**Cordless robotic pool floor cleaner**

**Who needs it, and why**
- A pool and garden retail chain wants one under its own label, for owners of private pools with flat or gently sloping floors.
- The chain reviews its range and prices every autumn. A cleaner that costs more than last season's, or comes back in numbers, loses its shelf.

**What it must do**
- Clean a floor of up to 100 m² on one charge, turn back at walls by itself and not keep to one track.
- Climb slopes of 15 degrees.
- Hold at least 1 litre of dirt, and be emptied without tools.
- Stop by itself when out of the water.

**Targets and limits**
- 50,000 a year.
- Running time 2.1 hours; rated motor power 28 W.
- Water 3 m deep; electrics to IP68.
- At most 4 kg dry. Must fit a carton of 400 x 400 x 250 mm inside, with the handle up.
- Owners hook it out by its handle, full of water. The handle must take 100 N, and the water must run out within 30 seconds.
- Openings to motor-driven parts must keep out the 8.6 mm child's finger probe. The 5.6 mm toddler's probe is wanted too.
- Chlorinated water and strong sun, season after season.
- It must charge from the chain's present charger: 12.8 V, 1.8 A, two pins.

**Cost**
- 55 euros ex works, without charger and pole hook.

**The maker**
- A consumer-goods factory with its own toolroom, moulding hall, press shop and assembly lines.
- Regular suppliers for castings, turned and headed parts, springs, sheet metal, extrusions, rubber, textiles, electronics, motors and battery packs.

**Design reasoning**

**What moves it**

I start with the forces. The carton lets the body be about 350 mm across. With a front of roughly 0.048 m² and a drag coefficient near 1, 15 m/min (0.25 m/s) costs ½ x 1000 x 0.048 x 0.25² = 1.5 N. If the cleaner weighs 3.5 kg and displaces 2.9 litres, at most 5.9 N is left under water, and a 15 degree slope takes 5.9 x sin 15 = 1.5 N. I need about 3 N.

Driven wheels are the usual answer. On wet tiles with a friction of 0.3 they would grip with only 0.3 x 5.9 = 1.8 N, so they would need more ballast. They also add geared motors and wet shafts to the pump, which 55 euros won't carry. The pump has to throw its water out somewhere anyway, so I let that jet push, and the wheels run free.

For the way back I could turn one pump's jet with a valve. That needs an actuator and another moving seal. I take two pumps and two opposed nozzles instead, one running at a time. The second motor's 215 g is no loss, because the cleaner needs ballast.

Each motor is a brushed 555 type, 28 W in and about 20 W out at 3,200 rpm, which is 20 / 335 = 0.06 N m. The impeller is 46 mm across with a pitch of 42 mm. Without slip it would move 1,600 mm² x 42 mm x 53 rev/s = 215 l/min. I count on 80 l/min through the filter, still to be measured. Through a mouth of 640 mm² that leaves at 2.1 m/s and pushes with 1.33 kg/s x 2.08 m/s, about 2.8 N. With an empty tray it will slow a little on the steepest slope.

Three vanes split each nozzle into four slots 5.5 mm high, which stop both probes. Two vanes would give 0.1 N more, but leave 7.7 mm, and a toddler's finger could reach a turning impeller. A lip under the duct plate leaves 5.5 mm over the pod's rim. Without it the gap would be 9.5 mm, and with the top off a child's finger could reach the impellers. What flow the lip costs has to be measured. A wall across the dome separates the two pressure chambers, and the running pump's suction pulls the idle nozzle's flap shut.

**Finding the wall and leaving the track**

A bumper with a switch would need a sealed plunger or a cable out of the dry space. The lifting handle can do the job. Its wings show about 80 cm² to the water, so drag lays it back with roughly 0.3 N. Its 12 cm³ of sealed air lifts with 0.12 N, less what the plastic weighs in water. When the cleaner stops at a wall, the handle rises, a magnet in its left rocker passes a Hall sensor inside the pod, and the controller changes pumps. The rockers stop at 20 degrees each way on the sloping walls of their wells. This balance is the first thing to try in water.

Four wheels stand in a cross. The end wheels sit 0.5 mm above the side wheels, and the jet, acting high up, tips the cleaner onto the one that leads. Each end fork clicks by hand in steps of 5 degrees, up to 15 each way. The front one is delivered straight and the rear one a click aside, so the cleaner goes out in a line and returns on an arc of 140 / tan 5° = 1.6 m radius. One fork serves all four places; pegs in the tray lock the side ones.

**One dry pod in the middle**

28 W for 2.1 hours is 59 Wh. The charger's 12.8 V suits three lithium cells in series, 12.6 V when full. One string of 3 Ah holds 33 Wh, so I need two: 6 Ah, 66.6 Wh. Cells of 2.6 Ah cost less, but their 57.7 Wh would fall about two minutes short even when new.

Pack, motors, board and ballast share one round ABS pod, and no cable leaves it. The motors hang from its lid with their shafts up through lip seals. The pack lies low, between two stacks of six steel plates. These weigh about 0.7 kg together, and without them the cleaner would float. Stamped plates are cheap, and the zinc plating is enough in a dry space.

At 3 m, 0.3 bar presses on the lid with 0.03 x π x 68² = 440 N, inward. The O-ring is squeezed radially in the tub's bore, so the six screws needn't press it; they carry the tub with its pack and ballast. Button, charging socket and two water electrodes sit in the pod's base, which shows through the belly. Dry electrodes stop the motors.

**Dirt, and getting it out**

Water enters through two slots of 96 x 22 mm in the belly, each with a soft blade under it that ends 1.5 mm above the floor. Flaps over the slots fall shut when the pump stops. A bag would have to be turned inside out, so I use a flat cloth of 180 microns in a frame round the pod, which lifts out in one piece. Below it, on average, more than 35,000 mm² of plan x 43 mm of height is free for dirt, 1.5 litres.

Four latches hold the top on the tray. Lifted out, they carry tray and water, about (0.7 + 6) x 9.8 = 66 N. Each hook bears 2.2 mm outside its pin's line, so the pull swings it shut. Behind each side wheel, three windows with a silicone flap let the water out, 1,290 mm² in all, and a small screen keeps the dirt in.

The handle then carries (3.5 + 6) x 9.8 = 93 N, but a litre of sand in the tray adds about 10 N and passes the 100 N, so its joints have to be worked out for that. At its neck, 13.5 x 7 mm, a pull in the middle between legs 190 mm apart gives 100 x 190 / 4 = 4,750 N mm over 213 mm³, or 22 MPa. New glass-filled polypropylene breaks at roughly 80 MPa; a knit line would weaken it, so the gates must keep that off the neck.

**Materials and moulds**

At 50,000 a year nearly everything is injection moulded, with walls about 3 mm thick. Tray, cover, dome and jet flaps see the sun, so they are ASA; the duct plate and pod sit under them and are ABS. Forks and impellers are glass-filled nylon. Wheels, latches and inlet flaps are acetal, which slides well when wet. The cover needs no slides; the dome needs them for its nozzles and hinge holes. Pins and wet screws are stainless 316.

**Wiring, assembly, service**

The leads from the tub come up through slots in the main board and plug in from above. The motor leads carry 2.5 A and have loose turns, so that the lid can be held 110 mm up while they are plugged in. The controller raises each motor's duty over 0.3 s and cuts out at 7 A; the power plugs are rated for 10 A.

The tub is filled first: window, socket, electrodes, ballast, pack, board. The lid gets seals and motors, the pod is closed, and the impellers go on. Rockers, duct plate, cover and dome make the top. The pod is screwed up under it with its impellers in their shrouds, and the handle is pinned in. Wheels, forks, drains and scrapers go into the tray, then the filter, the top and the latches. For a new pack, a workshop undoes the pod's four screws, the lid's six, the board's four and the strap's two.

**Check against the brief**

- 100 m² on a charge: to be tested. At 15 m/min the 136 mm blade sweeps 2 m² a minute, about 2.5 times the floor in two hours, but the paths cross at random.
- Turning at walls and leaving the track: to be tested.
- 15 degree slope: to be tested; 2.8 N against 1.5 N plus drag and wheel friction. A litre of sand would add 2.5 N and stall it. For such a load the pumps must push harder; I have to ask the chain whether it counts.
- Dirt: met, about 1.5 litres. Emptying without tools: met.
- Stopping out of water: to be tested. Dry electrodes stop the motors, but a wet film between them may delay it.
- Motor power: met, 28 W.
- Running time: met with a new, full pack, 66.6 / 28 = 2.4 hours. The 2.1 hours take 88% of the charge; the rest must cover ageing and an incomplete charge, which isn't shown yet. If it doesn't, the pack needs larger cells.
- 3 m and IP68: to be tested. Only the pod is dry.
- Mass: met, 3.5 kg. Size: met, 351 x 340 x 227 mm with the handle up.
- Handle, 100 N: to be tested. The neck is at 22 MPa, but the weld, the leg pins and the rockers' wells also carry the load.
- Draining: to be tested. I estimate 17 seconds.
- 8.6 mm probe: met, with the top latched or off: 5.5 mm slots and a 5.5 mm gap over the pod's rim; the filter bars the way from the inlets. 5.6 mm probe: met at the nozzles, whose slots narrow to about 5.1 mm inside. Over the pod's rim moulding tolerance can use up the 0.1 mm to spare, so the lip must get longer, and both must be gauged on the first mouldings.
- Chlorine and sun: to be tested, above all on the acetal. The handle, rockers, latches, wheels and forks see the sun too and need UV-stabilised grades, not specified yet.
- Charger: to be tested. Its 12.8 V suits three cells in series, but the diode in the charging path may keep them a little short of full; a MOSFET would then have to replace it.
- 55 euros: not costed; the parts list has to be priced before tooling. Free wheels, brushed motors, one fork for four places and a cover mould without slides serve it.

The main trade-off is that one jet both cleans and drives: a clogged filter also slows the cleaner. How much is still open: thrust has to be measured with a litre of dirt in, and the filter given more cloth if it drops too far. The dome also keeps a little air until a pump starts.

design.py (build123d, millimetres) builds the pieces and their assembly, and ends with product, the parts list, where each made piece names the folder of its shop programs. Its other words: bodies: what moves as one, the first standing still; joins: how the copies of a body hold; joints: a tree, each at 0 in the pose drawn; after: joints that move first; holds_by: the pair that keeps a setting, or hand, or load; stops: copies that meet at the end of a range; followers: pushed along until they touch; rolls: how it runs on the floor; cables: drawn only; order: each copy with the way it comes from, and how far; show: about six seconds of the product at work; comes_out: pulls right out; along: threaded on before the wire is fixed; limbs: a latch, tab or flap that bends as part of its piece; yearly: how many are made in a year; spec: the ratings, loads, sizes and flows of such a product; drives: what moves each axis. Part 1 of 2:

FILE: design.py
"""Cordless jet-driven pool floor cleaner. x: the handle's pivots, y: jets and travel, z: up."""

from collections import namedtuple
from functools import cache
from math import asin, cos, degrees, radians, sin, tan

from build123d import *

# The pole hook and the wall charger that come in the box are loose accessories, and are left out.

# ---- Mouldings in general
WALL = 3
DRAFT = 0.75
SMALL, LARGE = 2.9, 3.9  # thread-forming screws ST2.9 and ST3.9
PILOT = {SMALL: 2.3, LARGE: 3.1}
CLEAR = {SMALL: 3.3, LARGE: 4.3}
BOSS = {SMALL: 6.6, LARGE: 8.4}

# ---- Body: two half circles with a short straight between them
BODY_R, STRETCH = 170, 5.5
BELLY_Z, FLANGE_Z, JOINT_Z, BAND_Z, BEVEL_Z, CROWN_Z = 10, 53, 63, 90, 104, 128
BELLY_R, BOWL_R, BAND_R, BEVEL_R, CROWN_R = 126, 155, 168.5, 159, 72
LAP_R, LAP_H = 168.5, 2.5  # lap joint of tray and cover
COVER_RIB_ANGLES = (24, 65, 115, 156)
FILTER_Z = FLANGE_Z + WALL

# ---- Latches, in a frame whose x points out through the rim
LATCH_ANGLE, LATCH_W, LATCH_OPEN, LATCH_SWING = 43.5, 27.6, 80, 183
LATCH_PIN_R, LATCH_PIN_Z, LATCH_FACE_R = 163, 45.5, 171
RECESS_W, RECESS_R, LEDGE_Z, NOTCH_R = 29, 163, 68, 167.5
BEAD_R, BEAD_H, CATCH, LATCH_T, HOOK_ROOT = 165.2, 1.2, 0.8, 1.6, 10
STEP_R, STEP_Z, LIP_R, LIP_Z = 152, 73, 165.5, 74.5  # a fingertip goes down between the recess's step and the latch's lip
LUG_GAP, LUG_T, LUG_Z = 28.4, 3.2, 41.5
HINGE_PIN_D, HINGE_HOLE_D, HINGE_PIN_L, PIN_HEAD = 2.5, 2.45, 36.6, 0.8
LATCHES = [Location((0, side * STRETCH, 0), (0, 0, side * a)) for side in (-1, 1) for a in (LATCH_ANGLE, 180 - LATCH_ANGLE)]

# ---- Dome, nozzles and jet flaps
DOME_Z, DOME_TOP, DOME_R, DOME_LEAN, DOME_CROWN, DOME_BLEND = 127, 177, 79, 10, 270, 17
FOOT_R, FOOT_H, CHEEK_BLEND = 79.6, 2.8, 2.5
NOZZLE_W, BORE_W, BORE_Z0, BORE_Z1, ROOF_Z, NOZZLE_HEEL_Y = 36.6, 30, 137.5, 163, 165, 77
NOZZLE_SLOTS, VANE_T = 4, 1.2
VANE_PITCH = (BORE_Z1 - BORE_Z0 + VANE_T) / NOZZLE_SLOTS
FLAP_Y, FLAP_Z, FLAP_TILT, FLAP_OPEN = 77, 168.5, 20, 90
FLAP_W, FLAP_L, FLAP_T, FLAP_OFFSET, TAB_W, KNUCKLE_R = 32, 34.5, 2.2, 3.4, 6, 2.7
DOME_SCREWS = [(x, y) for x in (-46, 46) for y in (-34, 34)]
DOME_BOSS_Z = 156

# ---- Handle, drawn upright, and its rockers
PIVOT_Z, LEAN = 71, 20
LEG_X, LEG_W, HANDLE_T, FIELD_DEPTH = 95, 12, 7, 1.2
SKIN, NECK_X = 1.2, 36  # the wall over the air chambers, and where they begin
WING_TOP = [(0, 218.5), (29, 220.5), (61, 227), (95, 214.5), (115.5, 182), (119.5, 146)]
WING_TIP = (115, 142.5)
WING_ARCH = [(102, 151.5), (81, 173.5), (47, 196), (0, 205)]
FIELD_TOP = [(20.5, 205), (33, 213.5), (60, 219), (92, 208), (109, 186), (114.5, 158), (114, 139)]
RIB_ANGLE, RIB_PITCH, RIB_W, RIBS, RIB_START = 37, 13.5, 1.8, 6, (40, 201.5)
RUNGS = [(130.5, 137), (138.5, 146.5), (148, 168)]
SOCKET_Z, SOCKET_W, CUFF_H, TONGUE_W, TONGUE_L = 127.5, 14, 2, 10, 19
LEG_PIN_Z, LEG_PIN_D, LEG_PIN_L, LEG_BOSS_D = 116.5, 3, 14, 7
SLOT_X, SLOT_R, COLLAR_R = 82, 33.5, 32
WELL_X1, WELL_R = 104, 7.5
MAGNET_Z, MAGNET_D, MAGNET_L = 93, 12, 6
PIVOT_PIN_D, PIVOT_PIN_L = 4, 28
ROCKER_IN, ROCKER_OUT = LEG_X - SLOT_X - 1, WELL_X1 - LEG_X - 1

# ---- Wheels, forks and their bays
WHEEL_R, WHEEL_W, DRUM_R, TREAD_W = 23, 17, 20, 3.6
SIDE_X, END_Y = 138, 140
# The end wheels stand a little higher than the side wheels, and the jet tips the cleaner onto the one that leads: that wheel steers,
# with 1.4 N on it, and the other hangs free. Each end fork is set by hand, click by click. As delivered the front one is straight and
# the rear one a click aside, so the cleaner crosses the floor in a line, comes back on an arc of 1.6 m radius, and the paths fan out
ROCK, CLICK, CLICKS = 0.5, 5, 3
SKEW, SETTINGS = CLICK * CLICKS, (0, CLICK)
FORK_GAP, FORK_W, FORK_LEG, AXLE_D, AXLE_NECK_D, AXLE_SEAT_X = 23.2, 33.6, 25, 8, 7, 15.3
DISC_R, DISC_Z, STEM_D, TOWER_Z, STEM_TOP = 23, 53.5, 8, 60, 68
TOWER_R, PEG_R, PEG_D, FIN_T = DISC_R + 0.7, 13, 4, 3
ARM_ROOT, ARM_KNEE, ARM_Y, ARM_T, ARM_GAP = -7.5, -2.5, 19.4, 1.8, 1.2  # the fork's detent
NOSE_ANGLE, NOTCH_DEPTH, FLANKS = 69, 0.65, (28, 50)
NOSE_R = TOWER_R + NOTCH_DEPTH  # it fills its notch unbent, so the arm takes no set
BAY_BACK, BAY_DRAFT, BAY_BLEND = 31, 1.5, 1.5
BAYS = [Rot(0, 0, a) * Pos(END_Y if a % 180 else SIDE_X, 0, 0) for a in (0, 90, 180, 270)]
TOWERS = [Rot(0, 0, a) * Pos(0, -END_Y, ROCK) for a in (0, 180)] + [Rot(0, 0, a) * Pos(SIDE_X, 0, 0) for a in (0, 180)]
SWINGS = [SKEW, SKEW, 0, 0]
FORKS = [tower * Rot(0, 0, a) for tower, a in zip(TOWERS, (*SETTINGS, 0, 0))]

# ---- Inlets, scrapers and drains
INLET_Y, INLET_L, INLET_W, MOUTH_Z = 88, 96, 22, 26
STUB_Y, STUB_Z, STUB_D, CRADLE_X, INLET_OPEN = 72, 27, 3.6, 57, 70
KEEPER_Y, KEEPER_Z, KEEPER_D, KEEPER_T = 66.2, 29.2, 15, 1.25
SCRAPER_L, SPINE_Z, BLADE_Z, BLADE_T, PRONG_X, PRONG_W, PRONG_T, PRONG_H = 136, 8.5, 1.5, 0.65, 58, 9, 3, 10.5
DRAIN_Z0, DRAIN_Z1, DRAIN_PITCH, DRAIN_W, NIPPLE_Z, NIPPLE_D = 16.5, 45, 9.3, 7.6, 49, 3
DRAIN_FLAP_W, SCREEN_W, SCREEN_T = 30, 34, 2.5
WELL_HOLE_R = 60  # where the pod stands in the belly

# ---- Filter
FILTER_R, FRAME_W, FRAME_T, MESH_T, RING_R0, RING_R1, SPOKE_W = 164.5, 9.5, 1.75, 0.5, 60.6, 73, 9
FILTER_NOTCH_R, MESH_INSET, KEY_HOLE_D = 158.5, 2, 3.2
FILTER_TOP = FILTER_Z + 2 * FRAME_T + MESH_T
FILTER_PEG_D, FILTER_RIM_T, FILTER_RIM_Z = 3, 1.6, LEDGE_Z - WALL - 0.2
SHOULDER_Z, HOLD_DOWN_Z = FILTER_TOP + 0.15, FILTER_RIM_Z + 0.2  # the pod holds its ring down and the cover its rim

# ---- Duct plate
BRIM_Z, BRIM_R, DECK_Z, HAT_R = 113.5, 96, 140, 75.8
BRIM_TOP = BRIM_Z + WALL
RIM_GAP = 5.5  # between the pod's rim and the lip over it
PUMP_Y, IMPELLER_R, TIP_GAP, SHROUD_Z = 32, 23, 0.75, 155
COVER_SCREW_R, COVER_SCREW_ANGLES = 89, (35, 90, 145, 215, 270, 325)
RAMP_Y0, RAMP_Y1 = 60.5, 70
POST_R, POST_ANGLES = 82, (55, 120, 240, 300)  # the odd post clocks the pod

# ---- Pod but for its base
POD_WALL, POD_R, POD_UPPER_R, POD_RIM_R, POD_RIM_Z, POD_TOP = 3, 59, 69, 75.5, 101, 129
POD_FLOOR = BELLY_Z + POD_WALL
LID_Z, MOTOR_Z = POD_RIM_Z + POD_WALL, POD_TOP - POD_WALL
SEAL_BORE, SEAL_CORD, GLAND_GAP, GLAND_Z0, GLAND_Z1 = 131, 3, 2.25, 95.7, 99.5
SPIGOT_Z, SPIGOT_T, SPIGOT_PLAY = 92.5, 2.8, 0.55
LID_SCREW_R, LID_SCREW_ANGLES, KEY_ANGLE, KEY_R, KEY_W = 80, range(30, 360, 60), 15, 72, 3
LID_RIB_X, LID_RIB_Z, LID_RIB_T = 21.5, 107, 2
MOTOR_D, MOTOR_L, MOTOR_PILOT, MOTOR_HOLES, SHAFT_D, SHAFT_FLAT = 36, 57, 13, 25, 3.175, 1.1  # motor face of the 555 size
LIP_SEAL_D, LIP_SEAL_H, LIP_SEAL_Z = 10, 4, 131.5
HUB_Z, HUB_H, HUB_D, FLAT_Z, SHAFT_TOP, BLADES, BLADE_PITCH, BLADE_SPAN = 140, 15, 9, 142, 158.5, 3, 42, 90
PACK_L, PACK_W, PACK_H, PACK_Z, CELL_D = 70, 56, 38, 28, 19  # six sleeved 18650 cells
PAD_T, STRAP_Z, STRAP_W, STRAP_X, STRAP_FOOT_Z = 3, PACK_Z + PACK_H + 2, 16, 45, 22
BALLAST_T, BALLAST_Z, BALLAST_PLATES, BALLAST_HOLE, BALLAST_HOLE_D = 4.76, 22.5, 6, (22, 39), 5
CRADLE_Y, CRADLE_T, CRADLE_Z = PACK_W / 2 + 0.2, 2, 52
BALLAST_Y = CRADLE_Y + CRADLE_T + 0.2
BALLAST_OUTLINE = [(-47.8, BALLAST_Y, 3), (47.8, BALLAST_Y, 3), (22.9, 55.3, 52), (-22.9, 55.3, 52)]
WINDOW_D, KEY_D, WINDOW_X, WINDOW_EAR_Z, SWITCH_BOARD_Z, PLUNGER_Z = 19, 13, 19, 18.5, 20.5, 14.8
PORT, PORT_W, PORT_L = (37, -18), 9, 15
ELECTRODES, ELECTRODE_SEAT_Z, ELECTRODE_TOP = [(-39, 11), (-39, 26)], 13.6, 16
BOARD_T, BOARD_Z, BOARD_R, BOARD_NOTCH = 1.6, 75, 64, 21
BOARD_SCREW_R, BOARD_SCREW_ANGLES = 60, (40, 140, 220, 304)  # the odd screw clocks the board
WIRE_SLOT_X, WIRE_SLOT_Y, WIRE_SLOT_W = 52, 17, 7
SWITCH_BOARD_X, SWITCH_BOARD_W, SWITCH_PADS_X = (-33, 25), 20, -29.5
VH, XH, PH = (3.96, 8.5, 16), (2.5, 5.8, 10), (2, 4.5, 8)  # pitch, depth and mated height of JST VH, XH and PH
PLUGS = {"pack": (52, 0), "front motor": (37, -27), "rear motor": (37, 27), "charger": (49, -28), "panel": (-44, -WIRE_SLOT_Y), "electrodes": (-44, WIRE_SLOT_Y)}

HALVES = [Rot(0, 0, 0), Rot(0, 0, 180)]
Via = namedtuple("Via", "x y")


# ---------------------------------------------------------------- shared features
def on_circle(radius, angles):
    return [(radius * cos(radians(a)), radius * sin(radians(a))) for a in angles]


def profile(*points):
    """A face through corners (x, y). (x, y, r) is a corner rounded to r, Via(x, y) a point on an arc between its neighbours."""
    at, stops = [Vector(p[0], p[1]) for p in points], []
    for k, p in enumerate(points):
        if len(p) == 3:
            u, v = (at[k - 1] - at[k]).normalized(), (at[(k + 1) % len(at)] - at[k]).normalized()
            half = radians(u.get_angle(v)) / 2
            run, rise = p[2] / tan(half), p[2] / sin(half) - p[2]
            stops += [(at[k] + u * run, False), (at[k] + (u + v).normalized() * rise, True), (at[k] + v * run, False)]
        else:
            stops.append((at[k], isinstance(p, Via)))
    edges = []
    for (a, a_via), (b, b_via), (c, _) in zip(stops, stops[1:] + stops[:1], stops[2:] + stops[:2]):
        if not a_via:
            edges.append(Edge.make_three_point_arc(a, b, c) if b_via else Edge.make_line(a, b))
    face = Face(Wire(edges))
    return face if face.normal_at().Z > 0 else -face


def rect(x0, x1, y0, y1, r=0):
    x0, x1 = sorted((x0, x1))
    return profile(*[(x, y, r) if r else (x, y) for x, y in ((x0, y0), (x1, y0), (x1, y1), (x0, y1))])


def grown(face, by):
    out = Face(face.outer_wire().offset_2d(by)) if by else face
    return out if out.normal_at().Z > 0 else -out


def turned(*points):
    """A profile of (r, z) revolved about z."""
    with BuildPart() as body:
        with BuildSketch(Plane.XZ):
            add(profile(*points))
        revolve(axis=Axis.Z)
    return body.part


def oval(*points):
    """A profile of (r, z) swept round the body's plan."""
    with BuildPart() as body:
        section = Plane.XZ.offset(-STRETCH) * profile(*points)
        revolve(section, Axis((0, STRETCH, 0), (0, 0, 1)), 180)
        for half in HALVES:
            add(half * Solid.extrude(section, (0, -2 * STRETCH, 0)))
        add(Rot(0, 0, 180) * Solid.revolve(section, 180, Axis((0, STRETCH, 0), (0, 0, 1))))
    return body.part


def drafted(face, z0, z1, angle=DRAFT):
    """A face extruded from z0, where it has its full size, to z1."""
    with BuildPart() as body:
        with BuildSketch():
            add(face)
        extrude(amount=abs(z1 - z0), taper=angle)
    return Pos(0, 0, z0) * (body.part if z1 > z0 else body.part.mirror(Plane.XY))


def across(face, x0, x1, angle=0):
    """A profile of (y, z) extruded from x0 to x1."""
    return Plane.YZ * drafted(face, x0, x1, angle)


def peg(x, y, z0, z1, d, angle=DRAFT):
    """A round boss or bore, d across at z0 and smaller at z1."""
    return Pos(x, y) * turned((0, z0), (d / 2, z0), (d / 2 - abs(z1 - z0) * tan(radians(angle)), z1), (0, z1))


def bore(x, y, mouth, end, d, lead=0.4, draft=0.55):
    """A hole with a lead-in at its mouth; with draft, it is d across half-way down."""
    way, taper = (1 if end > mouth else -1), abs(end - mouth) / 2 * tan(radians(draft))
    return Pos(x, y) * turned((0, mouth), (d / 2 + taper + lead, mouth), (d / 2 + taper, mouth + way * lead), (d / 2 - taper, end), (0, end))


def rod(start, end, d):
    way = Vector(end) - Vector(start)
    return Solid.make_cylinder(d / 2, way.length, Plane(start, z_dir=way))


def placed(places, *shapes):
    return [place * shape for place in places for shape in shapes]


def way_of(place, vector):
    return tuple((place * Pos(vector)).position - place.position)


def cut(shapes):
    add(shapes, mode=Mode.SUBTRACT)


# ---------------------------------------------------------------- cover, dome and handle
@cache
def cover_body(inset=0):
    """The cover's outer shape, or the room so far inside it: band, bevel and crown."""
    i = inset
    return oval((0, JOINT_Z), (BODY_R - i, JOINT_Z), (BAND_R - i, BAND_Z - 0.3 * i), (BEVEL_R - 0.65 * i, BEVEL_Z - 0.85 * i),
                Via(122 - 0.3 * i, 120 - 0.95 * i), (CROWN_R, CROWN_Z - i), (0, CROWN_Z - i))


def finger_recess(wall=0):
    half = RECESS_W / 2 + wall + 0.5
    plan = profile((BODY_R + 5, -half), (BODY_R + 5, half), (RECESS_R, half), Via(RECESS_R - half, 0), (RECESS_R, -half))
    return drafted(plan, 115, LEDGE_Z - wall)


def recess_step(wall=0):
    """The step at the back of a finger recess, or the room so far inside it."""
    front, top = STEP_R - wall, STEP_Z - wall
    return Plane.XZ * drafted(profile((140, JOINT_Z), (front + 0.2, JOINT_Z), (front, top - 1), (front - 1, top), (140, top)), -20, 20, 0)


def leg_slot(wall=0):
    """The half-round funnel for a handle leg."""
    with BuildPart() as slot:
        add(Pos(SLOT_X, 0) * turned((0, BRIM_TOP), (COLLAR_R + wall, BRIM_TOP), (SLOT_R + wall + 1, CROWN_Z + 1), (0, CROWN_Z + 1)))
        add(drafted(rect(SLOT_X - wall - 0.7, 130, -50, 50), CROWN_Z + 1, BRIM_TOP, 3), mode=Mode.INTERSECT)
        fillet([e for e in slot.edges() if e.bounding_box().size.Z > 5 and abs(e.center().Y) > 20], 2.5 + wall)
    return slot.part


@cache
def make_cover():
    with BuildPart() as room:
        add(cover_body(WALL))
        add(oval((0, JOINT_Z), (LAP_R + 0.1, JOINT_Z), (LAP_R, JOINT_Z + LAP_H + 0.3), (0, JOINT_Z + LAP_H + 0.3)))
        ledge_front = drafted(rect(NOTCH_R - WALL, BODY_R + 5, -17, 17), LEDGE_Z - 1, JOINT_Z)
        cut(placed(LATCHES, finger_recess(WALL), ledge_front))
        cut(placed(HALVES, leg_slot(WALL)))
        cut([peg(x, y, CROWN_Z, BRIM_TOP, BOSS[SMALL]) for x, y in on_circle(COVER_SCREW_R, COVER_SCREW_ANGLES)])
    with BuildPart() as cover:
        add(cover_body())
        cut(room.part)
        cut(placed(LATCHES, finger_recess()) + placed(HALVES, leg_slot()))
        fillet([e for e in cover.edges(Select.NEW) if e.center().Z > LEDGE_Z + 1 and cover_body().shell().distance_to(e @ 0.5) < 0.01], 1.5)
        cut(placed(LATCHES, drafted(rect(NOTCH_R - 0.1, BODY_R + 5, -RECESS_W / 2 + 0.2, RECESS_W / 2 - 0.2), LEDGE_Z, JOINT_Z)))
        cut(turned((0, 120), (HAT_R + 0.3, 120), (HAT_R + 0.5, DOME_Z), (FOOT_R + 0.2, DOME_Z), (FOOT_R + 0.3, CROWN_Z + 1), (0, CROWN_Z + 1)))
        bead = Plane.XZ * drafted(profile((BEAD_R - BEAD_H, LEDGE_Z), Via(BEAD_R, LEDGE_Z + BEAD_H), (BEAD_R + BEAD_H, LEDGE_Z)), -12, 12, 0)
        add(placed(LATCHES, bead, recess_step() & finger_recess(1)))
        cut(placed(LATCHES, recess_step(WALL)))
        # ribs stiffen the crown, and their feet hold the filter's rim down
        rib = profile((BRIM_R + 4, 124), (BRIM_R + 8, 115), (155, 94, 10), (157, HOLD_DOWN_Z), (166, HOLD_DOWN_Z),
                      (166.2, LEDGE_Z), (168, LEDGE_Z), (166.5, BAND_Z), (157.5, 103), (140, 112), (121, 119))
        rib = Plane.XZ * drafted(rib, -2, 2, 0) & drafted(rect(BRIM_R, BODY_R, -1.15, 1.15), 125, HOLD_DOWN_Z, 0.55)
        add(placed([Location((0, side * STRETCH, 0), (0, 0, side * a)) for side in (-1, 1) for a in COVER_RIB_ANGLES], rib))
        cross = [drafted(rect(-x, x, END_Y - BAY_BACK - y, END_Y - BAY_BACK + y), 123.5, HOLD_DOWN_Z, 0.55) & cover_body(1) for x, y in ((5, 1.15), (1.15, 5))]
        add(placed(HALVES, *cross))
        cut([bore(x, y, BRIM_TOP, BRIM_TOP + 8, PILOT[SMALL]) for x, y in on_circle(COVER_SCREW_R, COVER_SCREW_ANGLES)])
    return cover.part


@cache
def dome_body(inset=0):
    base, crown, lean = DOME_R - inset / cos(radians(DOME_LEAN)), DOME_CROWN - inset, tan(radians(DOME_LEAN))
    with BuildPart() as body:
        with BuildSketch(Plane.XZ) as section:
            Polygon((0, DOME_Z), (base, DOME_Z), (base - 60 * lean, DOME_Z + 60), (0, DOME_Z + 60), align=None)
            with Locations((0, DOME_TOP - DOME_CROWN)):
                Circle(crown, mode=Mode.INTERSECT)
            fillet(section.vertices().sort_by(Axis.X)[-2], DOME_BLEND - inset)
        revolve(axis=Axis.Z)
    return body.part


def on_flap(down, out):
    """(y, z) of a point so far down along the rear jet flap and so far out from its pin."""
    a = radians(FLAP_TILT)
    return FLAP_Y + down * sin(a) + out * cos(a), FLAP_Z - down * cos(a) + out * sin(a)


def nozzle_bore():
    """Four slots 5.5 high, 600 mm2 in all: the vanes between them keep a toddler's finger of 5.6 from the impeller"""
    floors = [BORE_Z0 + k * VANE_PITCH for k in range(NOZZLE_SLOTS)]
    return [Rot(-90, 0, 0) * drafted(rect(-BORE_W / 2, BORE_W / 2, -z - VANE_PITCH + VANE_T, -z, 1), 93, 60, 0.55) for z in floors]


def nozzle_underside():
    """The wedge under the nozzle's floor is cored out between the cheeks"""
    return Rot(-90, 0, 0) * drafted(rect(-BORE_W / 2, BORE_W / 2, -BORE_Z0 + WALL, -DOME_Z + 2), 96, 60)


@cache
def make_jet_dome():
    half, cheek = NOZZLE_W / 2, FLAP_W / 2 + 0.3
    foot, top = on_flap(FLAP_L + 2, FLAP_OFFSET), on_flap(-3.8, FLAP_OFFSET)
    with BuildPart() as nozzle:
        add([dome_body(), drafted(profile((-half - 0.7, 55), (half + 0.7, 55), (half + 0.2, 100), (-half - 0.2, 100)), DOME_Z, 180, 0.6)])
        fillet([e for e in nozzle.edges(Select.NEW) if abs(e.center().X) > half - 0.5 and e.bounding_box().size.Z > 1], CHEEK_BLEND)
        side = profile((60, DOME_Z + 1), (NOZZLE_HEEL_Y, DOME_Z + 1), foot, (*top, 3.5), (72.8, 173, 3.5), (70.5, 168, 5), (60, 166.5))
        add(across(side, -half - 3.5, half + 3.5), mode=Mode.INTERSECT)
        cut(drafted(rect(-cheek - 0.15, cheek + 0.15, 50, 100), 176, FLAP_Z + 1.4))
        cut(drafted(rect(-cheek - 0.2, cheek + 0.2, FLAP_Y - KNUCKLE_R - 1, 100), 176, ROOF_Z))
        cut(nozzle_underside())
    with BuildPart() as dome:
        add([dome_body(), turned((0, DOME_Z), (FOOT_R, DOME_Z), (FOOT_R, DOME_Z + FOOT_H, 0.8), (0, DOME_Z + FOOT_H))])
        add(placed(HALVES, nozzle.part))
        cut(dome_body(WALL))
        cut(placed(HALVES, *nozzle_bore(), rod((-half - 1, FLAP_Y, FLAP_Z), (half + 1, FLAP_Y, FLAP_Z), HINGE_HOLE_D)))
        # the wall between the two pressure chambers, and the screw bosses
        inside = [drafted(rect(-80, 80, -1.05, 1.05), DOME_TOP, DECK_Z + WALL, 0.6)] + [peg(x, y, DOME_TOP, DOME_BOSS_Z, BOSS[SMALL]) for x, y in DOME_SCREWS]
        add([feature & dome_body(WALL / 2) for feature in inside])
        cut([bore(x, y, DOME_BOSS_Z, DOME_BOSS_Z + 11.5, PILOT[SMALL]) for x, y in DOME_SCREWS])
    return dome.part


def knuckle_hole(side):
    return Plane.YZ * bore(0, 0, side * FLAP_W / 2, 0, HINGE_PIN_D + 0.38, 0.2)


def make_jet_flap():
    """About its pin: x along the pin, y up along the plate, z outward."""
    half, tab = FLAP_W / 2, FLAP_W / 2 - TAB_W
    with BuildPart() as flap:
        with BuildSketch(Plane.XY.offset(FLAP_OFFSET)):
            add(profile((-half, -FLAP_L, 2), (half, -FLAP_L, 2), (half, 5, 1), (tab, 5, 1), (tab, 1.5), (-tab, 1.5), (-tab, 5, 1), (-half, 5, 1)))
        extrude(amount=FLAP_T, taper=2)
        knuckle = profile((-KNUCKLE_R - 0.1, FLAP_OFFSET), (-KNUCKLE_R, 0), Via(0, -KNUCKLE_R), (KNUCKLE_R, 0), (KNUCKLE_R + 0.1, FLAP_OFFSET))
        add(across(knuckle, -half, half) & drafted(rect(-half + 0.05, half - 0.05, -5, 5), FLAP_OFFSET, -4))
        cut([knuckle_hole(side) for side in (-1, 1)])
    return flap.part


def both_sides(points):
    return [(-x, y) for x, y in points[::-1] if x] + points


def beside(points, by, count=30):
    """Points that run so far to the left of the spline through the given ones."""
    curve = Edge.make_spline([Vector(p) for p in points])
    return [curve @ (k / count) + (curve % (k / count)).rotate(Axis.Z, 90) * by for k in range(count + 1)] if by else points


@cache
def wing_outline(inset=0):
    with BuildSketch() as outline:
        with BuildLine():
            top = Spline(*beside(both_sides(WING_TOP), -inset))
            arch = Spline(*beside(both_sides([*WING_ARCH[::-1], WING_TIP]), inset))
            for end in (0, 1):
                TangentArc(top @ end, arch @ end, tangent=(top % end) * (2 * end - 1))
        make_face()
    return outline.face()


@cache
def make_handle_shell():
    """Half of the hollow handle, which its 12 cm3 of air float, split on its middle plane: y is the height when it stands upright."""
    half = HANDLE_T / 2
    with BuildSketch() as field:
        with BuildLine():
            edge = Spline(*FIELD_TOP)
            Polyline(edge @ 1, (FIELD_TOP[0][0], FIELD_TOP[-1][1]), edge @ 0)
        make_face()
        add(wing_outline(2), mode=Mode.INTERSECT)
        with Locations(Location(RIB_START, RIB_ANGLE)):
            with Locations(*[(0, -k * RIB_PITCH) for k in range(RIBS)]):
                Rectangle(120, RIB_W, mode=Mode.SUBTRACT)
    with BuildSketch() as cells:  # a sealed cell of air lies behind each sunk pane but the innermost
        add(field.faces().sort_by(Axis.X)[1:])
        mirror(about=Plane.YZ)
    with BuildSketch() as pockets:
        add(field.sketch)
        add([rect(LEG_X - LEG_W / 2 + RIB_W, LEG_X + LEG_W / 2 - RIB_W, z0, z1) - wing_outline() for z0, z1 in RUNGS])
        mirror(about=Plane.YZ)
    with BuildSketch() as air:  # and a chamber runs along each wing's top; the neck between them is solid
        add(wing_outline(1.6))
        with BuildLine():
            edge = Spline(*beside(FIELD_TOP, 1.4, 15))
            Polyline(edge @ 1, ((edge @ 0).X, FIELD_TOP[-1][1]), edge @ 0)
        make_face(mode=Mode.SUBTRACT)
        add(rect(NECK_X, 125, 165, 230), mode=Mode.INTERSECT)
        mirror(about=Plane.YZ)
    with BuildPart() as shell:
        extrude(wing_outline(), half, dir=(0, 0, 1))
        fillet(shell.faces().sort_by(Axis.Z)[-1].edges(), 0.9)
        for x in (-LEG_X, LEG_X):
            add(drafted(rect(x - LEG_W / 2, x + LEG_W / 2, SOCKET_Z + 1, 172), 0, half, 0.6))
            add(drafted(rect(x - SOCKET_W / 2, x + SOCKET_W / 2, SOCKET_Z, SOCKET_Z + CUFF_H), 0, half + 0.8, 0.6))
            add(drafted(profile((x - TONGUE_W / 2, SOCKET_Z + 1), *[(x + s * TONGUE_W / 2, SOCKET_Z - TONGUE_L, 2) for s in (-1, 1)],
                                (x + TONGUE_W / 2, SOCKET_Z + 1)), 0, half, 0.6))
        extrude(Pos(0, 0, half) * pockets.sketch, FIELD_DEPTH, dir=(0, 0, -1), mode=Mode.SUBTRACT)
        extrude(air.sketch, half - SKIN, dir=(0, 0, 1), mode=Mode.SUBTRACT)
        extrude(cells.sketch, half - FIELD_DEPTH - SKIN, dir=(0, 0, 1), mode=Mode.SUBTRACT)
        cut([bore(x, LEG_PIN_Z, half, 0, LEG_PIN_D + 0.2) for x in (-LEG_X, LEG_X)])
        add(peg(LEG_X, SOCKET_Z - 5, 0, -1.5, 3))  # pin and hole locate the halves for welding
        cut(peg(-LEG_X, SOCKET_Z - 5, 0, 1.7, 3.1))
    return shell.part


def rocker_socket():
    top = SOCKET_Z - PIVOT_Z
    return drafted(rect(-TONGUE_W / 2 - 0.35, TONGUE_W / 2 + 0.35, -HANDLE_T / 2 - 0.3, HANDLE_T / 2 + 0.3), top, top - TONGUE_L - 0.5, 0.55)


def leg_pin_hole(side):
    """The spring pin's hole through one wall of the socket, with its lead-in."""
    return Plane.XZ * bore(0, LEG_PIN_Z - PIVOT_Z, -side * (LEG_PIN_L / 2 + 0.2), 0, LEG_PIN_D, 0.3, 0)


def make_rocker():
    """About its pivot: -x faces the pod."""
    top, eye, pin, half = SOCKET_Z - PIVOT_Z, MAGNET_Z - PIVOT_Z, LEG_PIN_Z - PIVOT_Z, HANDLE_T / 2 + 2
    with BuildPart() as rocker:
        side = profile((-4, 0), (4, 0), (4, eye), (half, eye), (half, top), (-half, top), (-half, eye), (-4, eye))
        add([across(side, 0, x, 0.6) for x in (-SOCKET_W / 2, SOCKET_W / 2)])
        # Bosses take 3.3 of each end of the spring pin; the well's walls, which they nearly touch, keep it from walking
        add([Plane.XZ * peg(0, pin, 0, s * (LEG_PIN_L / 2 + 0.2), LEG_BOSS_D, 0) for s in (-1, 1)])
        add([Plane.YZ * peg(0, 0, 0, x, 11) for x in (-ROCKER_IN, ROCKER_OUT)])
        add([Plane.YZ * peg(0, eye, 0, x, 2 * WELL_R) for x in (-ROCKER_IN + 0.3, 7)])
        cores = [rect(-2, 2, 6, eye - WELL_R - 1.5, 1), rect(-3.5, 3.5, eye + WELL_R + 0.5, top - TONGUE_L - 2.5, 1)]
        cut([across(core, x, x / 7, 1) for core in cores for x in (-7, 7)])
        cut(Plane.YZ * bore(0, eye, -ROCKER_IN + 0.3, -ROCKER_IN + 0.3 + MAGNET_L, MAGNET_D + 0.15))
        cut(Plane.YZ * peg(0, eye, 7, -ROCKER_IN + MAGNET_L + 2.3, MAGNET_D))
        cut([Plane.YZ * bore(0, 0, x, 0, PIVOT_PIN_D + 0.2 + abs(x) / 100) for x in (ROCKER_OUT, -ROCKER_IN)])
        cut([rocker_socket(), leg_pin_hole(-1), leg_pin_hole(1)])
    return rocker.part


# ---------------------------------------------------------------- tray, latches and wheels
@cache
def tray_body(inset=0):
    """The tray's outer shape, or the room so far inside it: belly, bowl, flange and rim."""
    i = inset
    return oval((0, BELLY_Z + i), (BELLY_R - 0.3 * i, BELLY_Z + i), Via(142 - 0.7 * i, 23 + 0.7 * i), (BOWL_R - 0.5 - i, 41 + 0.2 * i), (BOWL_R - i, FLANGE_Z + i),
                (BODY_R - 3 - 0.4 * i, FLANGE_Z + i), (BODY_R - 0.3 - i, FLANGE_Z + 3.5 + 0.4 * i), (BODY_R - i, JOINT_Z), (0, JOINT_Z))


@cache
def wheel_bay(wall=0):
    plan = profile((45, -62), (45, 62), (10, 62), (8, 39, 9), (-BAY_BACK, 28.5, 17), (-BAY_BACK, -28.5, 17), (8, -39, 9), (10, -62))
    return drafted(grown(plan, wall), BELLY_Z, FLANGE_Z + wall, BAY_DRAFT)


def inlet_opening():
    return drafted(rect(-INLET_L / 2, INLET_L / 2, INLET_Y - INLET_W / 2, INLET_Y + INLET_W / 2, 2), BELLY_Z, MOUTH_Z, 1)


def drain_openings(x0, x1):
    """Three windows and two holes for the flap's nipples, in the back wall of the right wheel's bay."""
    windows = [across(rect(y - DRAIN_W / 2, y + DRAIN_W / 2, DRAIN_Z0, DRAIN_Z1, 1), x0, x1) for y in (-DRAIN_PITCH, 0, DRAIN_PITCH)]
    return windows + [rod((x0, y, NIPPLE_Z), (x1, y, NIPPLE_Z), NIPPLE_D) for y in (-DRAIN_PITCH, DRAIN_PITCH)]


def tooth(tip, root):
    """The detent's nose or its notch, on the x axis. The flank that pushes toward the arm's root is the flatter one, so that it doesn't lock."""
    flat, steep = ((tip - root) / tan(radians(a)) + 0.05 for a in FLANKS)
    return profile((root - 2, -flat), (root, -flat), (tip, -0.05), (tip, 0.05), (root, steep), (root - 2, steep))


@cache
def tray_moulding():
    floor, lug = BELLY_Z + WALL, LUG_GAP / 2
    with BuildPart() as room:
        add(tray_body(WALL))
        cut(placed(BAYS, wheel_bay(WALL)))
        cut(placed(LATCHES, drafted(rect(NOTCH_R - WALL, BODY_R + 5, -17, 17), FLANGE_Z, JOINT_Z)))
    with BuildPart() as inlet:  # raised mouth, cradles whose closed ends locate the flap, and sockets for the scraper
        add(drafted(rect(-INLET_L / 2 - WALL, INLET_L / 2 + WALL, INLET_Y - INLET_W / 2 - WALL, INLET_Y + INLET_W / 2 + WALL, 4), floor, MOUTH_Z))
        for s in (-1, 1):
            add(drafted(rect(s * (CRADLE_X - 1.8), s * (CRADLE_X + 2.6), KEEPER_Y, STUB_Y + 5), floor, KEEPER_Z))
            add(peg(s * CRADLE_X, KEEPER_Y, floor, KEEPER_Z, BOSS[LARGE]))
            cut(drafted(rect(s * (CRADLE_X - 4), s * (CRADLE_X + 1.2), STUB_Y - STUB_D / 2 - 0.25, STUB_Y + STUB_D / 2 + 0.25), KEEPER_Z, STUB_Z - STUB_D / 2 - 0.1))
            cut(bore(s * CRADLE_X, KEEPER_Y, KEEPER_Z, floor + 1, PILOT[LARGE]))
            add(drafted(rect(s * PRONG_X - PRONG_W / 2 - 2, s * PRONG_X + PRONG_W / 2 + 2, INLET_Y - PRONG_T / 2 - 2, INLET_Y + PRONG_T / 2 + 2, 1.5),
                        floor, BELLY_Z + PRONG_H))
    with BuildPart() as tray:
        add(tray_body())
        cut(placed(BAYS, wheel_bay()))
        fillet([e for e in tray.edges(Select.NEW) if e.bounding_box().min.Z < LUG_Z - 1 and tray_body().shell().distance_to(e @ 0.5) < 0.01], BAY_BLEND)
        cheek = Plane.XZ * drafted(rect(BOWL_R - 10, BODY_R - 0.6, LUG_Z, JOINT_Z + 5, 2.5), -20, 20, 0)
        add(placed(LATCHES, *[drafted(rect(BOWL_R - 3, BODY_R - 0.7, y, y + LUG_T), JOINT_Z, LUG_Z - 1, 0.6) & cheek for y in (lug, -lug - LUG_T)]))
        cut(room.part)
        lip = oval((BODY_R - WALL, JOINT_Z), (LAP_R - 0.1, JOINT_Z), (LAP_R - 0.2, JOINT_Z + LAP_H), (BODY_R - WALL + 0.05, JOINT_Z + LAP_H))
        add(lip.cut(*placed(LATCHES, drafted(rect(160, 175, -17.6, 17.6), JOINT_Z + 4, JOINT_Z - 1))))
        cut(placed(LATCHES, drafted(rect(NOTCH_R - 0.2, BODY_R + 5, -lug - 0.25, lug + 0.25), LUG_Z, JOINT_Z, 0.6)))
        add(peg(0, 0, floor, FILTER_Z, 2 * (WELL_HOLE_R + 3), 0.6))
        cut(turned((0, BELLY_Z), (WELL_HOLE_R - 0.3, BELLY_Z), (WELL_HOLE_R + 0.2, FILTER_Z - 0.8), (WELL_HOLE_R + 0.9, FILTER_Z), (0, FILTER_Z)))
        add(placed(HALVES, inlet.part))
        sockets = [rect(x - PRONG_W / 2 - 0.2, x + PRONG_W / 2 + 0.2, INLET_Y - PRONG_T / 2 - 0.2, INLET_Y + PRONG_T / 2 + 0.2) for x in (-PRONG_X, PRONG_X)]
        cut(placed(HALVES, inlet_opening(), *[drafted(socket, BELLY_Z, BELLY_Z + PRONG_H, 0.55) for socket in sockets]))
        # A tower for each fork: a ring over the disc takes knocks off the stem, notches in the wall take the detent,
        # and two pegs limit an end fork or lock a side fork
        disc_top, beside_fin = DISC_Z + WALL, degrees(asin((PEG_D + FIN_T + 0.2) / 2 / PEG_R))
        notch = drafted(tooth(TOWER_R + NOTCH_DEPTH, TOWER_R - 0.3), FLANGE_Z - ROCK, TOWER_Z, 0.55)
        for tower, swing in zip(TOWERS, SWINGS):
            add(tower * turned((0, FILTER_Z - 1), (TOWER_R + 2.3, FILTER_Z - 1), (TOWER_R + 2.1, TOWER_Z + WALL, 1.5), (0, TOWER_Z + WALL)))
            cut(tower * turned((0, FLANGE_Z - ROCK), (TOWER_R, FLANGE_Z - ROCK), (TOWER_R - 0.1, TOWER_Z), (20.6, TOWER_Z), (20.5, disc_top + 0.3),
                               (18.6, disc_top + 0.3), (18.5, TOWER_Z), (0, TOWER_Z)))
            cut([tower * Rot(0, 0, NOSE_ANGLE + a) * notch for a in range(-swing, swing + 1, CLICK)])
            add(tower * turned((0, disc_top), (6.5, disc_top), (6.8, TOWER_Z + 1), (6.7, STEM_TOP), (0, STEM_TOP)))
            cut(tower * turned((0, disc_top), (STEM_D / 2 + 0.6, disc_top), (STEM_D / 2 + 0.2, disc_top + 0.4), (STEM_D / 2 + 0.08, STEM_TOP), (0, STEM_TOP)))
            add([tower * peg(x, y, TOWER_Z, disc_top + 0.5, PEG_D) for x, y in on_circle(PEG_R, (90 + swing + beside_fin, 90 - swing - beside_fin))])
        cut(placed(HALVES, *drain_openings(SIDE_X - BAY_BACK - 4, SIDE_X - BAY_BACK + 2)))
        back = SIDE_X - BAY_BACK - WALL - SCREEN_T  # a kerb holds the foot of each drain screen to the wall
        add(placed(HALVES, drafted(rect(back - 1.8, back, -SCREEN_W / 2, SCREEN_W / 2), floor, DRAIN_Z0 - 0.5)))
    return tray.part


def make_tray():
    with BuildPart() as tray:
        add(tray_moulding())
        cut(placed(LATCHES, rod((LATCH_PIN_R, -20, LATCH_PIN_Z), (LATCH_PIN_R, 20, LATCH_PIN_Z), HINGE_HOLE_D)))
    return tray.part


def latch_section():
    """Pin at the origin, x outward. The sloping top runs on past the hook as a lip for the finger."""
    face, back, top, bead = LATCH_FACE_R - LATCH_PIN_R, LATCH_FACE_R - LATCH_T - LATCH_PIN_R, LEDGE_Z + BEAD_H - LATCH_PIN_Z, BEAD_R - LATCH_PIN_R
    lip, high = LIP_R - LATCH_PIN_R, LIP_Z - LATCH_PIN_Z
    return profile((face, top - 1.2, 2), (lip, high, 0.5), (lip - 1.2, high - 1, 0.5), (lip + 0.8, top + 2, 0.5), (-1.4, top + 1.3), (-1.4, top + 0.2), (-0.4, top - CATCH),
                   (0.4, top - CATCH), (bead - 0.9, top), (back - 1.3, top), (back, top - 1.3),
                   (back, 2.4, 0.8), (3.1, 1.1), Via(-3.3, 0), (1.2, -3.1), (face, 0, 2))


def make_latch():
    with BuildPart() as latch:
        with BuildSketch():
            add(latch_section())
        extrude(amount=LATCH_W / 2, taper=0.55)
        cut(bore(0, 0, LATCH_W / 2, 0, HINGE_PIN_D + 0.35, 0.3))
        mirror(about=Plane.XY)
    return latch.part


def axle_seat(side):
    """Counterbore and hole in a fork's leg: the axle's head lies at -x, its neck at +x."""
    hole = (AXLE_NECK_D if side > 0 else AXLE_D) + 0.2
    return [Plane.YZ * peg(0, WHEEL_R, side * (FORK_W / 2 + 1), side * AXLE_SEAT_X, 14, 3),
            rod((side * (FORK_GAP / 2 - 1), 0, WHEEL_R), (side * FORK_W / 2, 0, WHEEL_R), hole)]


@cache
def make_fork():
    """About the middle of its disc, at its height above the floor."""
    half, inner, outer, top = FORK_LEG / 2, FORK_GAP / 2, FORK_W / 2, DISC_Z + WALL
    side = profile((-half - 0.35, DISC_Z), (-half, WHEEL_R), Via(0, WHEEL_R - half), (half, WHEEL_R), (half + 0.35, DISC_Z))
    with BuildPart() as fork:
        add(across(side, inner - 1, outer + 1) & drafted(rect(inner, outer, -20, 20), DISC_Z, 8, 0.6))
        add(Plane.XZ * drafted(profile((outer - 1, DISC_Z), (outer + 2.5, DISC_Z), (outer + 0.8, 33), (outer - 1, 31.5)),
                               -2, 2, 0) & drafted(rect(10, 25, -1.7, 1.7), DISC_Z, 30))
        mirror(about=Plane.YZ)
        cut([*axle_seat(-1), *axle_seat(1)])
        add([peg(0, 0, DISC_Z, top, 2 * DISC_R), peg(0, 0, top, STEM_TOP + 0.3, STEM_D, 0.55)])
        add(drafted(rect(-FIN_T / 2, FIN_T / 2, PEG_R - 3.5, PEG_R + 3.5), top, TOWER_Z - 0.5))  # runs between the tray's pegs
        cut(bore(0, 0, STEM_TOP + 0.3, top, PILOT[LARGE]))
        # The detent: an arm cut free of the disc, whose nose springs into a notch of the tower
        with BuildSketch(Plane.XY.offset(DISC_Z)):
            add(rect(ARM_ROOT, DISC_R, ARM_Y - ARM_GAP, DISC_R + 2, 0.5))
        extrude(amount=WALL, mode=Mode.SUBTRACT)
        with BuildSketch(Plane.XY.offset(DISC_Z)):
            add([rect(ARM_ROOT - 1, NOSE_R * cos(radians(NOSE_ANGLE)), ARM_Y, ARM_Y + ARM_T), Rot(0, 0, NOSE_ANGLE) * tooth(NOSE_R, NOSE_R - 1.2)])
            add(rect(ARM_ROOT, DISC_R, 0, ARM_Y), mode=Mode.SUBTRACT)
        extrude(amount=WALL)
    return fork.part


def make_wheel():
    """A drum with a narrow tread at its +z side. Its bore leaves the nylon axle room to swell."""
    nave, side, inside, hole = FORK_GAP / 2 - 0.1, WHEEL_W / 2, DRUM_R - 3, AXLE_D / 2 + 0.25
    with BuildPart() as wheel:
        add(turned((hole, 0), (hole + 0.15, -nave + 0.5), (hole + 0.6, -nave), (6.3, -nave), (6.5, -WALL / 2),
                   (inside, -WALL / 2), (inside + 0.2, -side), (DRUM_R - 0.3, -side, 1), (DRUM_R, side - TREAD_W),
                   (WHEEL_R - TREAD_W / 2, side - TREAD_W), Via(WHEEL_R, side - TREAD_W / 2), (WHEEL_R - TREAD_W / 2, side),
                   (inside + 0.2, side), (inside, WALL / 2), (6.5, WALL / 2), (6.3, nave),
                   (hole + 0.6, nave), (hole + 0.15, nave - 0.5)))
        with BuildSketch():
            with PolarLocations(0, 4):
                SlotArc(Edge.make_circle(13.5, start_angle=20, end_angle=70), 4)
        extrude(amount=WALL, both=True, mode=Mode.SUBTRACT)
    return wheel.part


def make_axle():
    """Head at -x, split barb at +x."""
    r, neck, seat, step = AXLE_D / 2, AXLE_NECK_D / 2, AXLE_SEAT_X + 0.1, FORK_GAP / 2 - 0.2
    with BuildPart() as axle:
        add(Plane.YZ * turned((0, -seat - 2.2), (6.4, -seat - 2, 0.6), (6.5, -seat), (r, -seat - 0.1), (r, step - 0.3), (neck, step),
                              (neck, seat), (r, seat + 0.05), (r, seat + 0.8), (neck - 0.5, seat + 3.4), (0, seat + 3.4)))
        slots = [rect(x0, x1, -1, 1, 0.9) for x0, x1 in ((-seat + 1, -6), (-3.8, 2), (4.2, seat + 6))]
        cut([drafted(slot, z, 0, 1) for slot in slots for z in (-5, 5)])
        cut([drafted(rect(seat, seat + 6, -5, 5), s * (neck - 0.5), s * 5, 0) for s in (-1, 1)])  # flats let the squeezed barb pass its hole
    return axle.part


def make_inlet_flap():
    """About its stubs."""
    reach, under = INLET_Y + INLET_W / 2 + WALL - STUB_Y, MOUTH_Z - STUB_Z
    with BuildPart() as flap:
        plate = rect(-INLET_L / 2 - 2, INLET_L / 2 + 2, 0, reach)
        add([drafted(plate, 0, z) for z in (under, -under)])
        add(rod((-CRADLE_X - 0.8, 0, 0), (CRADLE_X + 0.8, 0, 0), STUB_D))
        add(drafted(rect(-1, 1, 2.5, 7), 0, 10.4))  # meets the tray's middle wall when the flap is wide open
    return flap.part

@cache
def make_scraper_spine():
    """Each prong is two barbed legs; pinched together from inside the tray, they let a worn scraper out."""
    side, top = PRONG_W / 2, BELLY_Z + PRONG_H
    leg = profile((side - 2.4, BELLY_Z), (side, BELLY_Z), (side, top + 0.1), (side + 0.7, top + 0.1), (side + 0.7, top + 0.8), (side - 0.4, top + 3.5), (side - 2.4, top + 3.5))
    with BuildPart() as spine:
        extrude(Plane.XZ * rect(-SCRAPER_L / 2, SCRAPER_L / 2, SPINE_Z, BELLY_Z), 2, both=True)
        extrude(Plane.XZ * rect(-SCRAPER_L / 2 + 2, SCRAPER_L / 2 - 2, SPINE_Z - 0.7, SPINE_Z), 0.5, both=True)
        web = INLET_L / 2 - 1  # stiffens the spine where it bridges the inlet
        extrude(Plane.XZ * profile((-web, BELLY_Z), (web, BELLY_Z), (web - 4, BELLY_Z + 4), (4 - web, BELLY_Z + 4)), 0.8, both=True)
        with Locations((-PRONG_X, 0), (PRONG_X, 0)):
            add(placed(HALVES, Plane.XZ * drafted(leg, -PRONG_T / 2, PRONG_T / 2, 0)))
    return spine.part


def make_scraper_blade():
    """A thin lip of 50 Shore A, which folds over a step of 2 mm under half a newton."""
    side = [(BLADE_T / 2, BLADE_Z), (BLADE_T / 2, SPINE_Z - 1.5), (1.4, SPINE_Z - 1.1), (1.9, SPINE_Z)]
    with BuildPart() as blade:
        with BuildSketch(Plane.YZ):
            add(profile(*both_sides(side)))
        extrude(amount=SCRAPER_L / 2, both=True)
        cut(make_scraper_spine())
    return blade.part


NIPPLES = [(-DRAIN_PITCH, NIPPLE_Z), (DRAIN_PITCH, NIPPLE_Z)]


def make_drain_flap():
    """It lies on z = 0; y is the height above the floor. Its nipples pass through the wall and the screen, and hold both."""
    grip = WALL + SCREEN_T + 0.05
    with BuildPart() as flap:
        with BuildSketch():
            add(rect(-DRAIN_FLAP_W / 2, DRAIN_FLAP_W / 2, DRAIN_Z0 - 3, NIPPLE_Z + 3.3, 2))
        extrude(amount=1.2)
        with Locations(*NIPPLES):
            add(turned((0, 0), (NIPPLE_D / 2 - 0.1, 0), (NIPPLE_D / 2 - 0.1, -grip), (NIPPLE_D / 2 + 0.5, -grip),
                       (NIPPLE_D / 2 + 0.5, -grip - 0.5), (0.8, -grip - 3), (0, -grip - 3)))
    return flap.part


def screen_outline(inset=0):
    return rect(-SCREEN_W / 2 + inset, SCREEN_W / 2 - inset, BELLY_Z + WALL + 0.2 + inset, NIPPLE_Z + 5.5 - inset, 2 - inset)


@cache
def make_drain_mesh():
    """The filter's cloth of 180 microns, which keeps the dirt in while the water runs out; it is drawn as a plain sheet"""
    with BuildPart() as mesh:
        with BuildSketch():
            add(screen_outline(1))
            with Locations(*NIPPLES):
                Circle(NIPPLE_D / 2, mode=Mode.SUBTRACT)
        extrude(amount=MESH_T)
    return mesh.part


def drain_cloth():
    return Pos(0, 0, (SCREEN_T - MESH_T) / 2) * make_drain_mesh()


def make_drain_screen():
    """A frame moulded onto the cloth; y is the height above the floor"""
    half = DRAIN_PITCH + DRAIN_W / 2
    with BuildPart() as screen:
        with BuildSketch():
            add(screen_outline())
            add(rect(-half, half, DRAIN_Z0 + 0.5, DRAIN_Z1, 1), mode=Mode.SUBTRACT)
            with Locations(*NIPPLES):
                Circle(NIPPLE_D / 2, mode=Mode.SUBTRACT)
        extrude(amount=SCREEN_T)
        cut(drain_cloth())
    return screen.part


# ---------------------------------------------------------------- filter
@cache
def filter_outline():
    """A cross of four lobes between the wheel towers, notched at the latches."""
    with BuildSketch() as outline:
        SlotCenterToCenter(2 * STRETCH, 2 * FILTER_R, rotation=90)
        cut(placed(BAYS, profile((45, -44), (45, 44), (-BAY_BACK + 2, 26, 16), (-BAY_BACK + 2, -26, 16))))
        fillet([v for v in outline.vertices() if Vector(v).length > 160 and 25 < min(abs(v.X), abs(v.Y)) < 60], 7)
        cut(placed(LATCHES, rect(FILTER_NOTCH_R, BODY_R + 5, -18.5, 18.5, 1.5)))
    return outline.face()


FILTER_PEGS = on_circle(RING_R1 - 2.5, range(0, 360, 90)) + [(sx * x, sy * (y + STRETCH))
                                                             for x, y in on_circle(FILTER_R - 6.5, (16.5, 71.5)) for sx in (-1, 1) for sy in (-1, 1)]
KEY_HOLES = on_circle(RING_R0 + 7, range(15, 360, 30)) + [tuple((p * Pos(r, 0)).position)[:2] for p in LATCHES for r in range(80, 150, 20)]


@cache
def filter_lattice():
    with BuildSketch() as panes:
        add(grown(filter_outline(), -FRAME_W))
        Circle(RING_R1, mode=Mode.SUBTRACT)
        cut(placed(LATCHES, rect(RING_R0, BODY_R, -SPOKE_W / 2, SPOKE_W / 2)))
    with BuildSketch() as lattice:
        add(filter_outline())
        cut(panes.sketch)
        Circle(RING_R0, mode=Mode.SUBTRACT)
    return lattice.sketch


@cache
def make_filter_mesh():
    """Nylon cloth with openings of 180 microns, which lets the water through; it is drawn as a plain sheet"""
    with BuildPart() as mesh:
        with BuildSketch():
            add(grown(filter_outline(), -MESH_INSET))
            Circle(RING_R0 + MESH_INSET, mode=Mode.SUBTRACT)
            with Locations(*KEY_HOLES):
                Circle(KEY_HOLE_D / 2, mode=Mode.SUBTRACT)
        extrude(amount=MESH_T)
    return mesh.part


def filter_cloth():
    return Pos(0, 0, FRAME_T) * make_filter_mesh()


def make_filter_frame():
    """Moulded onto the cloth: the melt closes round its edges and through the holes along the ring and the spokes."""
    face, top = FILTER_TOP - FILTER_Z, FILTER_RIM_Z - FILTER_Z
    with BuildPart() as frame:
        extrude(filter_lattice(), face, dir=(0, 0, 1))
        # an upright rim keeps the suction from lifting the edge
        add(drafted(filter_outline(), face, top) - drafted(grown(filter_outline(), -FILTER_RIM_T + 0.05), top, face))
        add([peg(x, y, face, face + 1.5, FILTER_PEG_D) for x, y in FILTER_PEGS])
        cut(filter_cloth())
    return frame.part


# ---------------------------------------------------------------- duct plate
def hat(inset=0):
    """The raised middle of the duct plate, which fills the foot of the dome."""
    i, top = inset, DECK_Z + WALL
    return turned((0, BRIM_Z), (HAT_R + 0.1 - i, BRIM_Z), (HAT_R - 0.1 - i, DOME_Z - 0.1 * i),
                  (HAT_R - 0.1 - i - (top - i - DOME_Z) * tan(radians(DOME_LEAN)), top - i), (0, top - i))


def ramps(inset=0):
    """In front of each nozzle the deck falls to the floor of the bore."""
    top, low, half = DECK_Z + WALL - inset, BORE_Z0 - inset, BORE_W / 2 + 1 + inset
    slope = profile((RAMP_Y0, top + 2), (RAMP_Y0, top), (RAMP_Y1, low), (DOME_R, low), (DOME_R, top + 2))
    return placed(HALVES, across(slope, -half - 1, half + 1) & drafted(rect(-half, half, PUMP_Y, BRIM_R), top + 2, low - 1, 3))


def rocker_well(wall=0):
    """A V-shaped pocket whose sloping walls stop the rocker."""
    r, a = WELL_R + wall, radians(LEAN)
    mouth = r / cos(a) + (BRIM_TOP - PIVOT_Z) * tan(a)
    vee = profile((-mouth, BRIM_TOP), (0, PIVOT_Z - r / sin(a), r), (mouth, BRIM_TOP))
    return across(vee, SLOT_X - 5, WELL_X1 + 5) & drafted(rect(SLOT_X - wall, WELL_X1 + wall, -40, 40), BRIM_TOP, 55, 0.6)


def pivot_pin_hole(x0, x1):
    return rod((x0, 0, PIVOT_Z), (x1, 0, PIVOT_Z), PIVOT_PIN_D - 0.04)


@cache
def make_duct_plate():
    throat, deck_top = IMPELLER_R + TIP_GAP, DECK_Z + WALL
    with BuildPart() as plate:
        with BuildSketch(Plane.XY.offset(BRIM_Z)):
            Circle(BRIM_R)
            SlotCenterToCenter(2 * SLOT_X, 2 * (COLLAR_R + 4))
        extrude(amount=WALL)
        add([hat().cut(*ramps()), *placed(HALVES, rocker_well(WALL))])
        add([peg(x, y, deck_top, DOME_BOSS_Z, 11.4) for x, y in DOME_SCREWS])
        add([peg(0, y, deck_top, SHROUD_Z, 2 * (throat + WALL)) for y in (-PUMP_Y, PUMP_Y)])
        cut([hat(WALL).cut(*ramps(WALL)), *placed(HALVES, rocker_well())])
        cut([Pos(0, y) * turned((0, DECK_Z), (throat + 2, DECK_Z), Via(throat + 0.6, DECK_Z + 0.6), (throat, DECK_Z + 2),
                                (throat + 0.13, SHROUD_Z), (0, SHROUD_Z)) for y in (-PUMP_Y, PUMP_Y)])
        cut([peg(x, y, DECK_Z, DOME_BOSS_Z - WALL, 7.2) for x, y in DOME_SCREWS])
        cut([rod((x, y, DECK_Z), (x, y, DOME_BOSS_Z), CLEAR[SMALL]) for x, y in DOME_SCREWS])
        cut([rod((x, y, BRIM_Z), (x, y, BRIM_TOP), CLEAR[SMALL]) for x, y in on_circle(COVER_SCREW_R, COVER_SCREW_ANGLES)])
        for x, y in on_circle(POST_R, POST_ANGLES):
            add(peg(x, y, BRIM_Z, LID_Z, BOSS[SMALL] + 0.2))
            cut(bore(x, y, LID_Z, BRIM_Z + 1.3, PILOT[SMALL]))
        # a lip over the pod's rim keeps fingers from the impellers when the top is off
        lip = LID_Z + RIM_GAP
        add(turned((HAT_R + 0.1 - WALL, BRIM_Z), (HAT_R + 0.2 - WALL, lip), (HAT_R - 0.5, lip), (HAT_R - 0.4, BRIM_Z)))
        # a groove at each end lets the air out from under the cover's crown, and a hole drains each well
        vent = drafted(rect(-2, 2, PUMP_Y + 34, BRIM_R), deck_top, BRIM_TOP) - Pos(0, 0, 1.5) * hat(1.5)
        drain = rod((LEG_X - 5, 0, PIVOT_Z), (LEG_X - 5, 0, PIVOT_Z - WELL_R - 2 * WALL), 2.5)
        cut(placed(HALVES, vent, drain, pivot_pin_hole(SLOT_X - 4, WELL_X1 + 4)))
    return plate.part


# ---------------------------------------------------------------- pod but for its base
# The O-ring rides on the lid's spigot and is squeezed a quarter, radially, by the tub's bore: the screws don't have to press it
SEAL_R = (SEAL_BORE + SEAL_CORD) / 2
SPIGOT_R, GLAND_R = SEAL_R - GLAND_GAP / 2, SEAL_R + GLAND_GAP / 2
BALLAST_SCREWS = [(sx * BALLAST_HOLE[0], sy * BALLAST_HOLE[1]) for sx in (-1, 1) for sy in (-1, 1)]


def port_outline(grow=0):
    return rect(PORT[0] - PORT_W / 2 - grow, PORT[0] + PORT_W / 2 + grow, PORT[1] - PORT_L / 2 - grow, PORT[1] + PORT_L / 2 + grow, 1 + grow / 2)
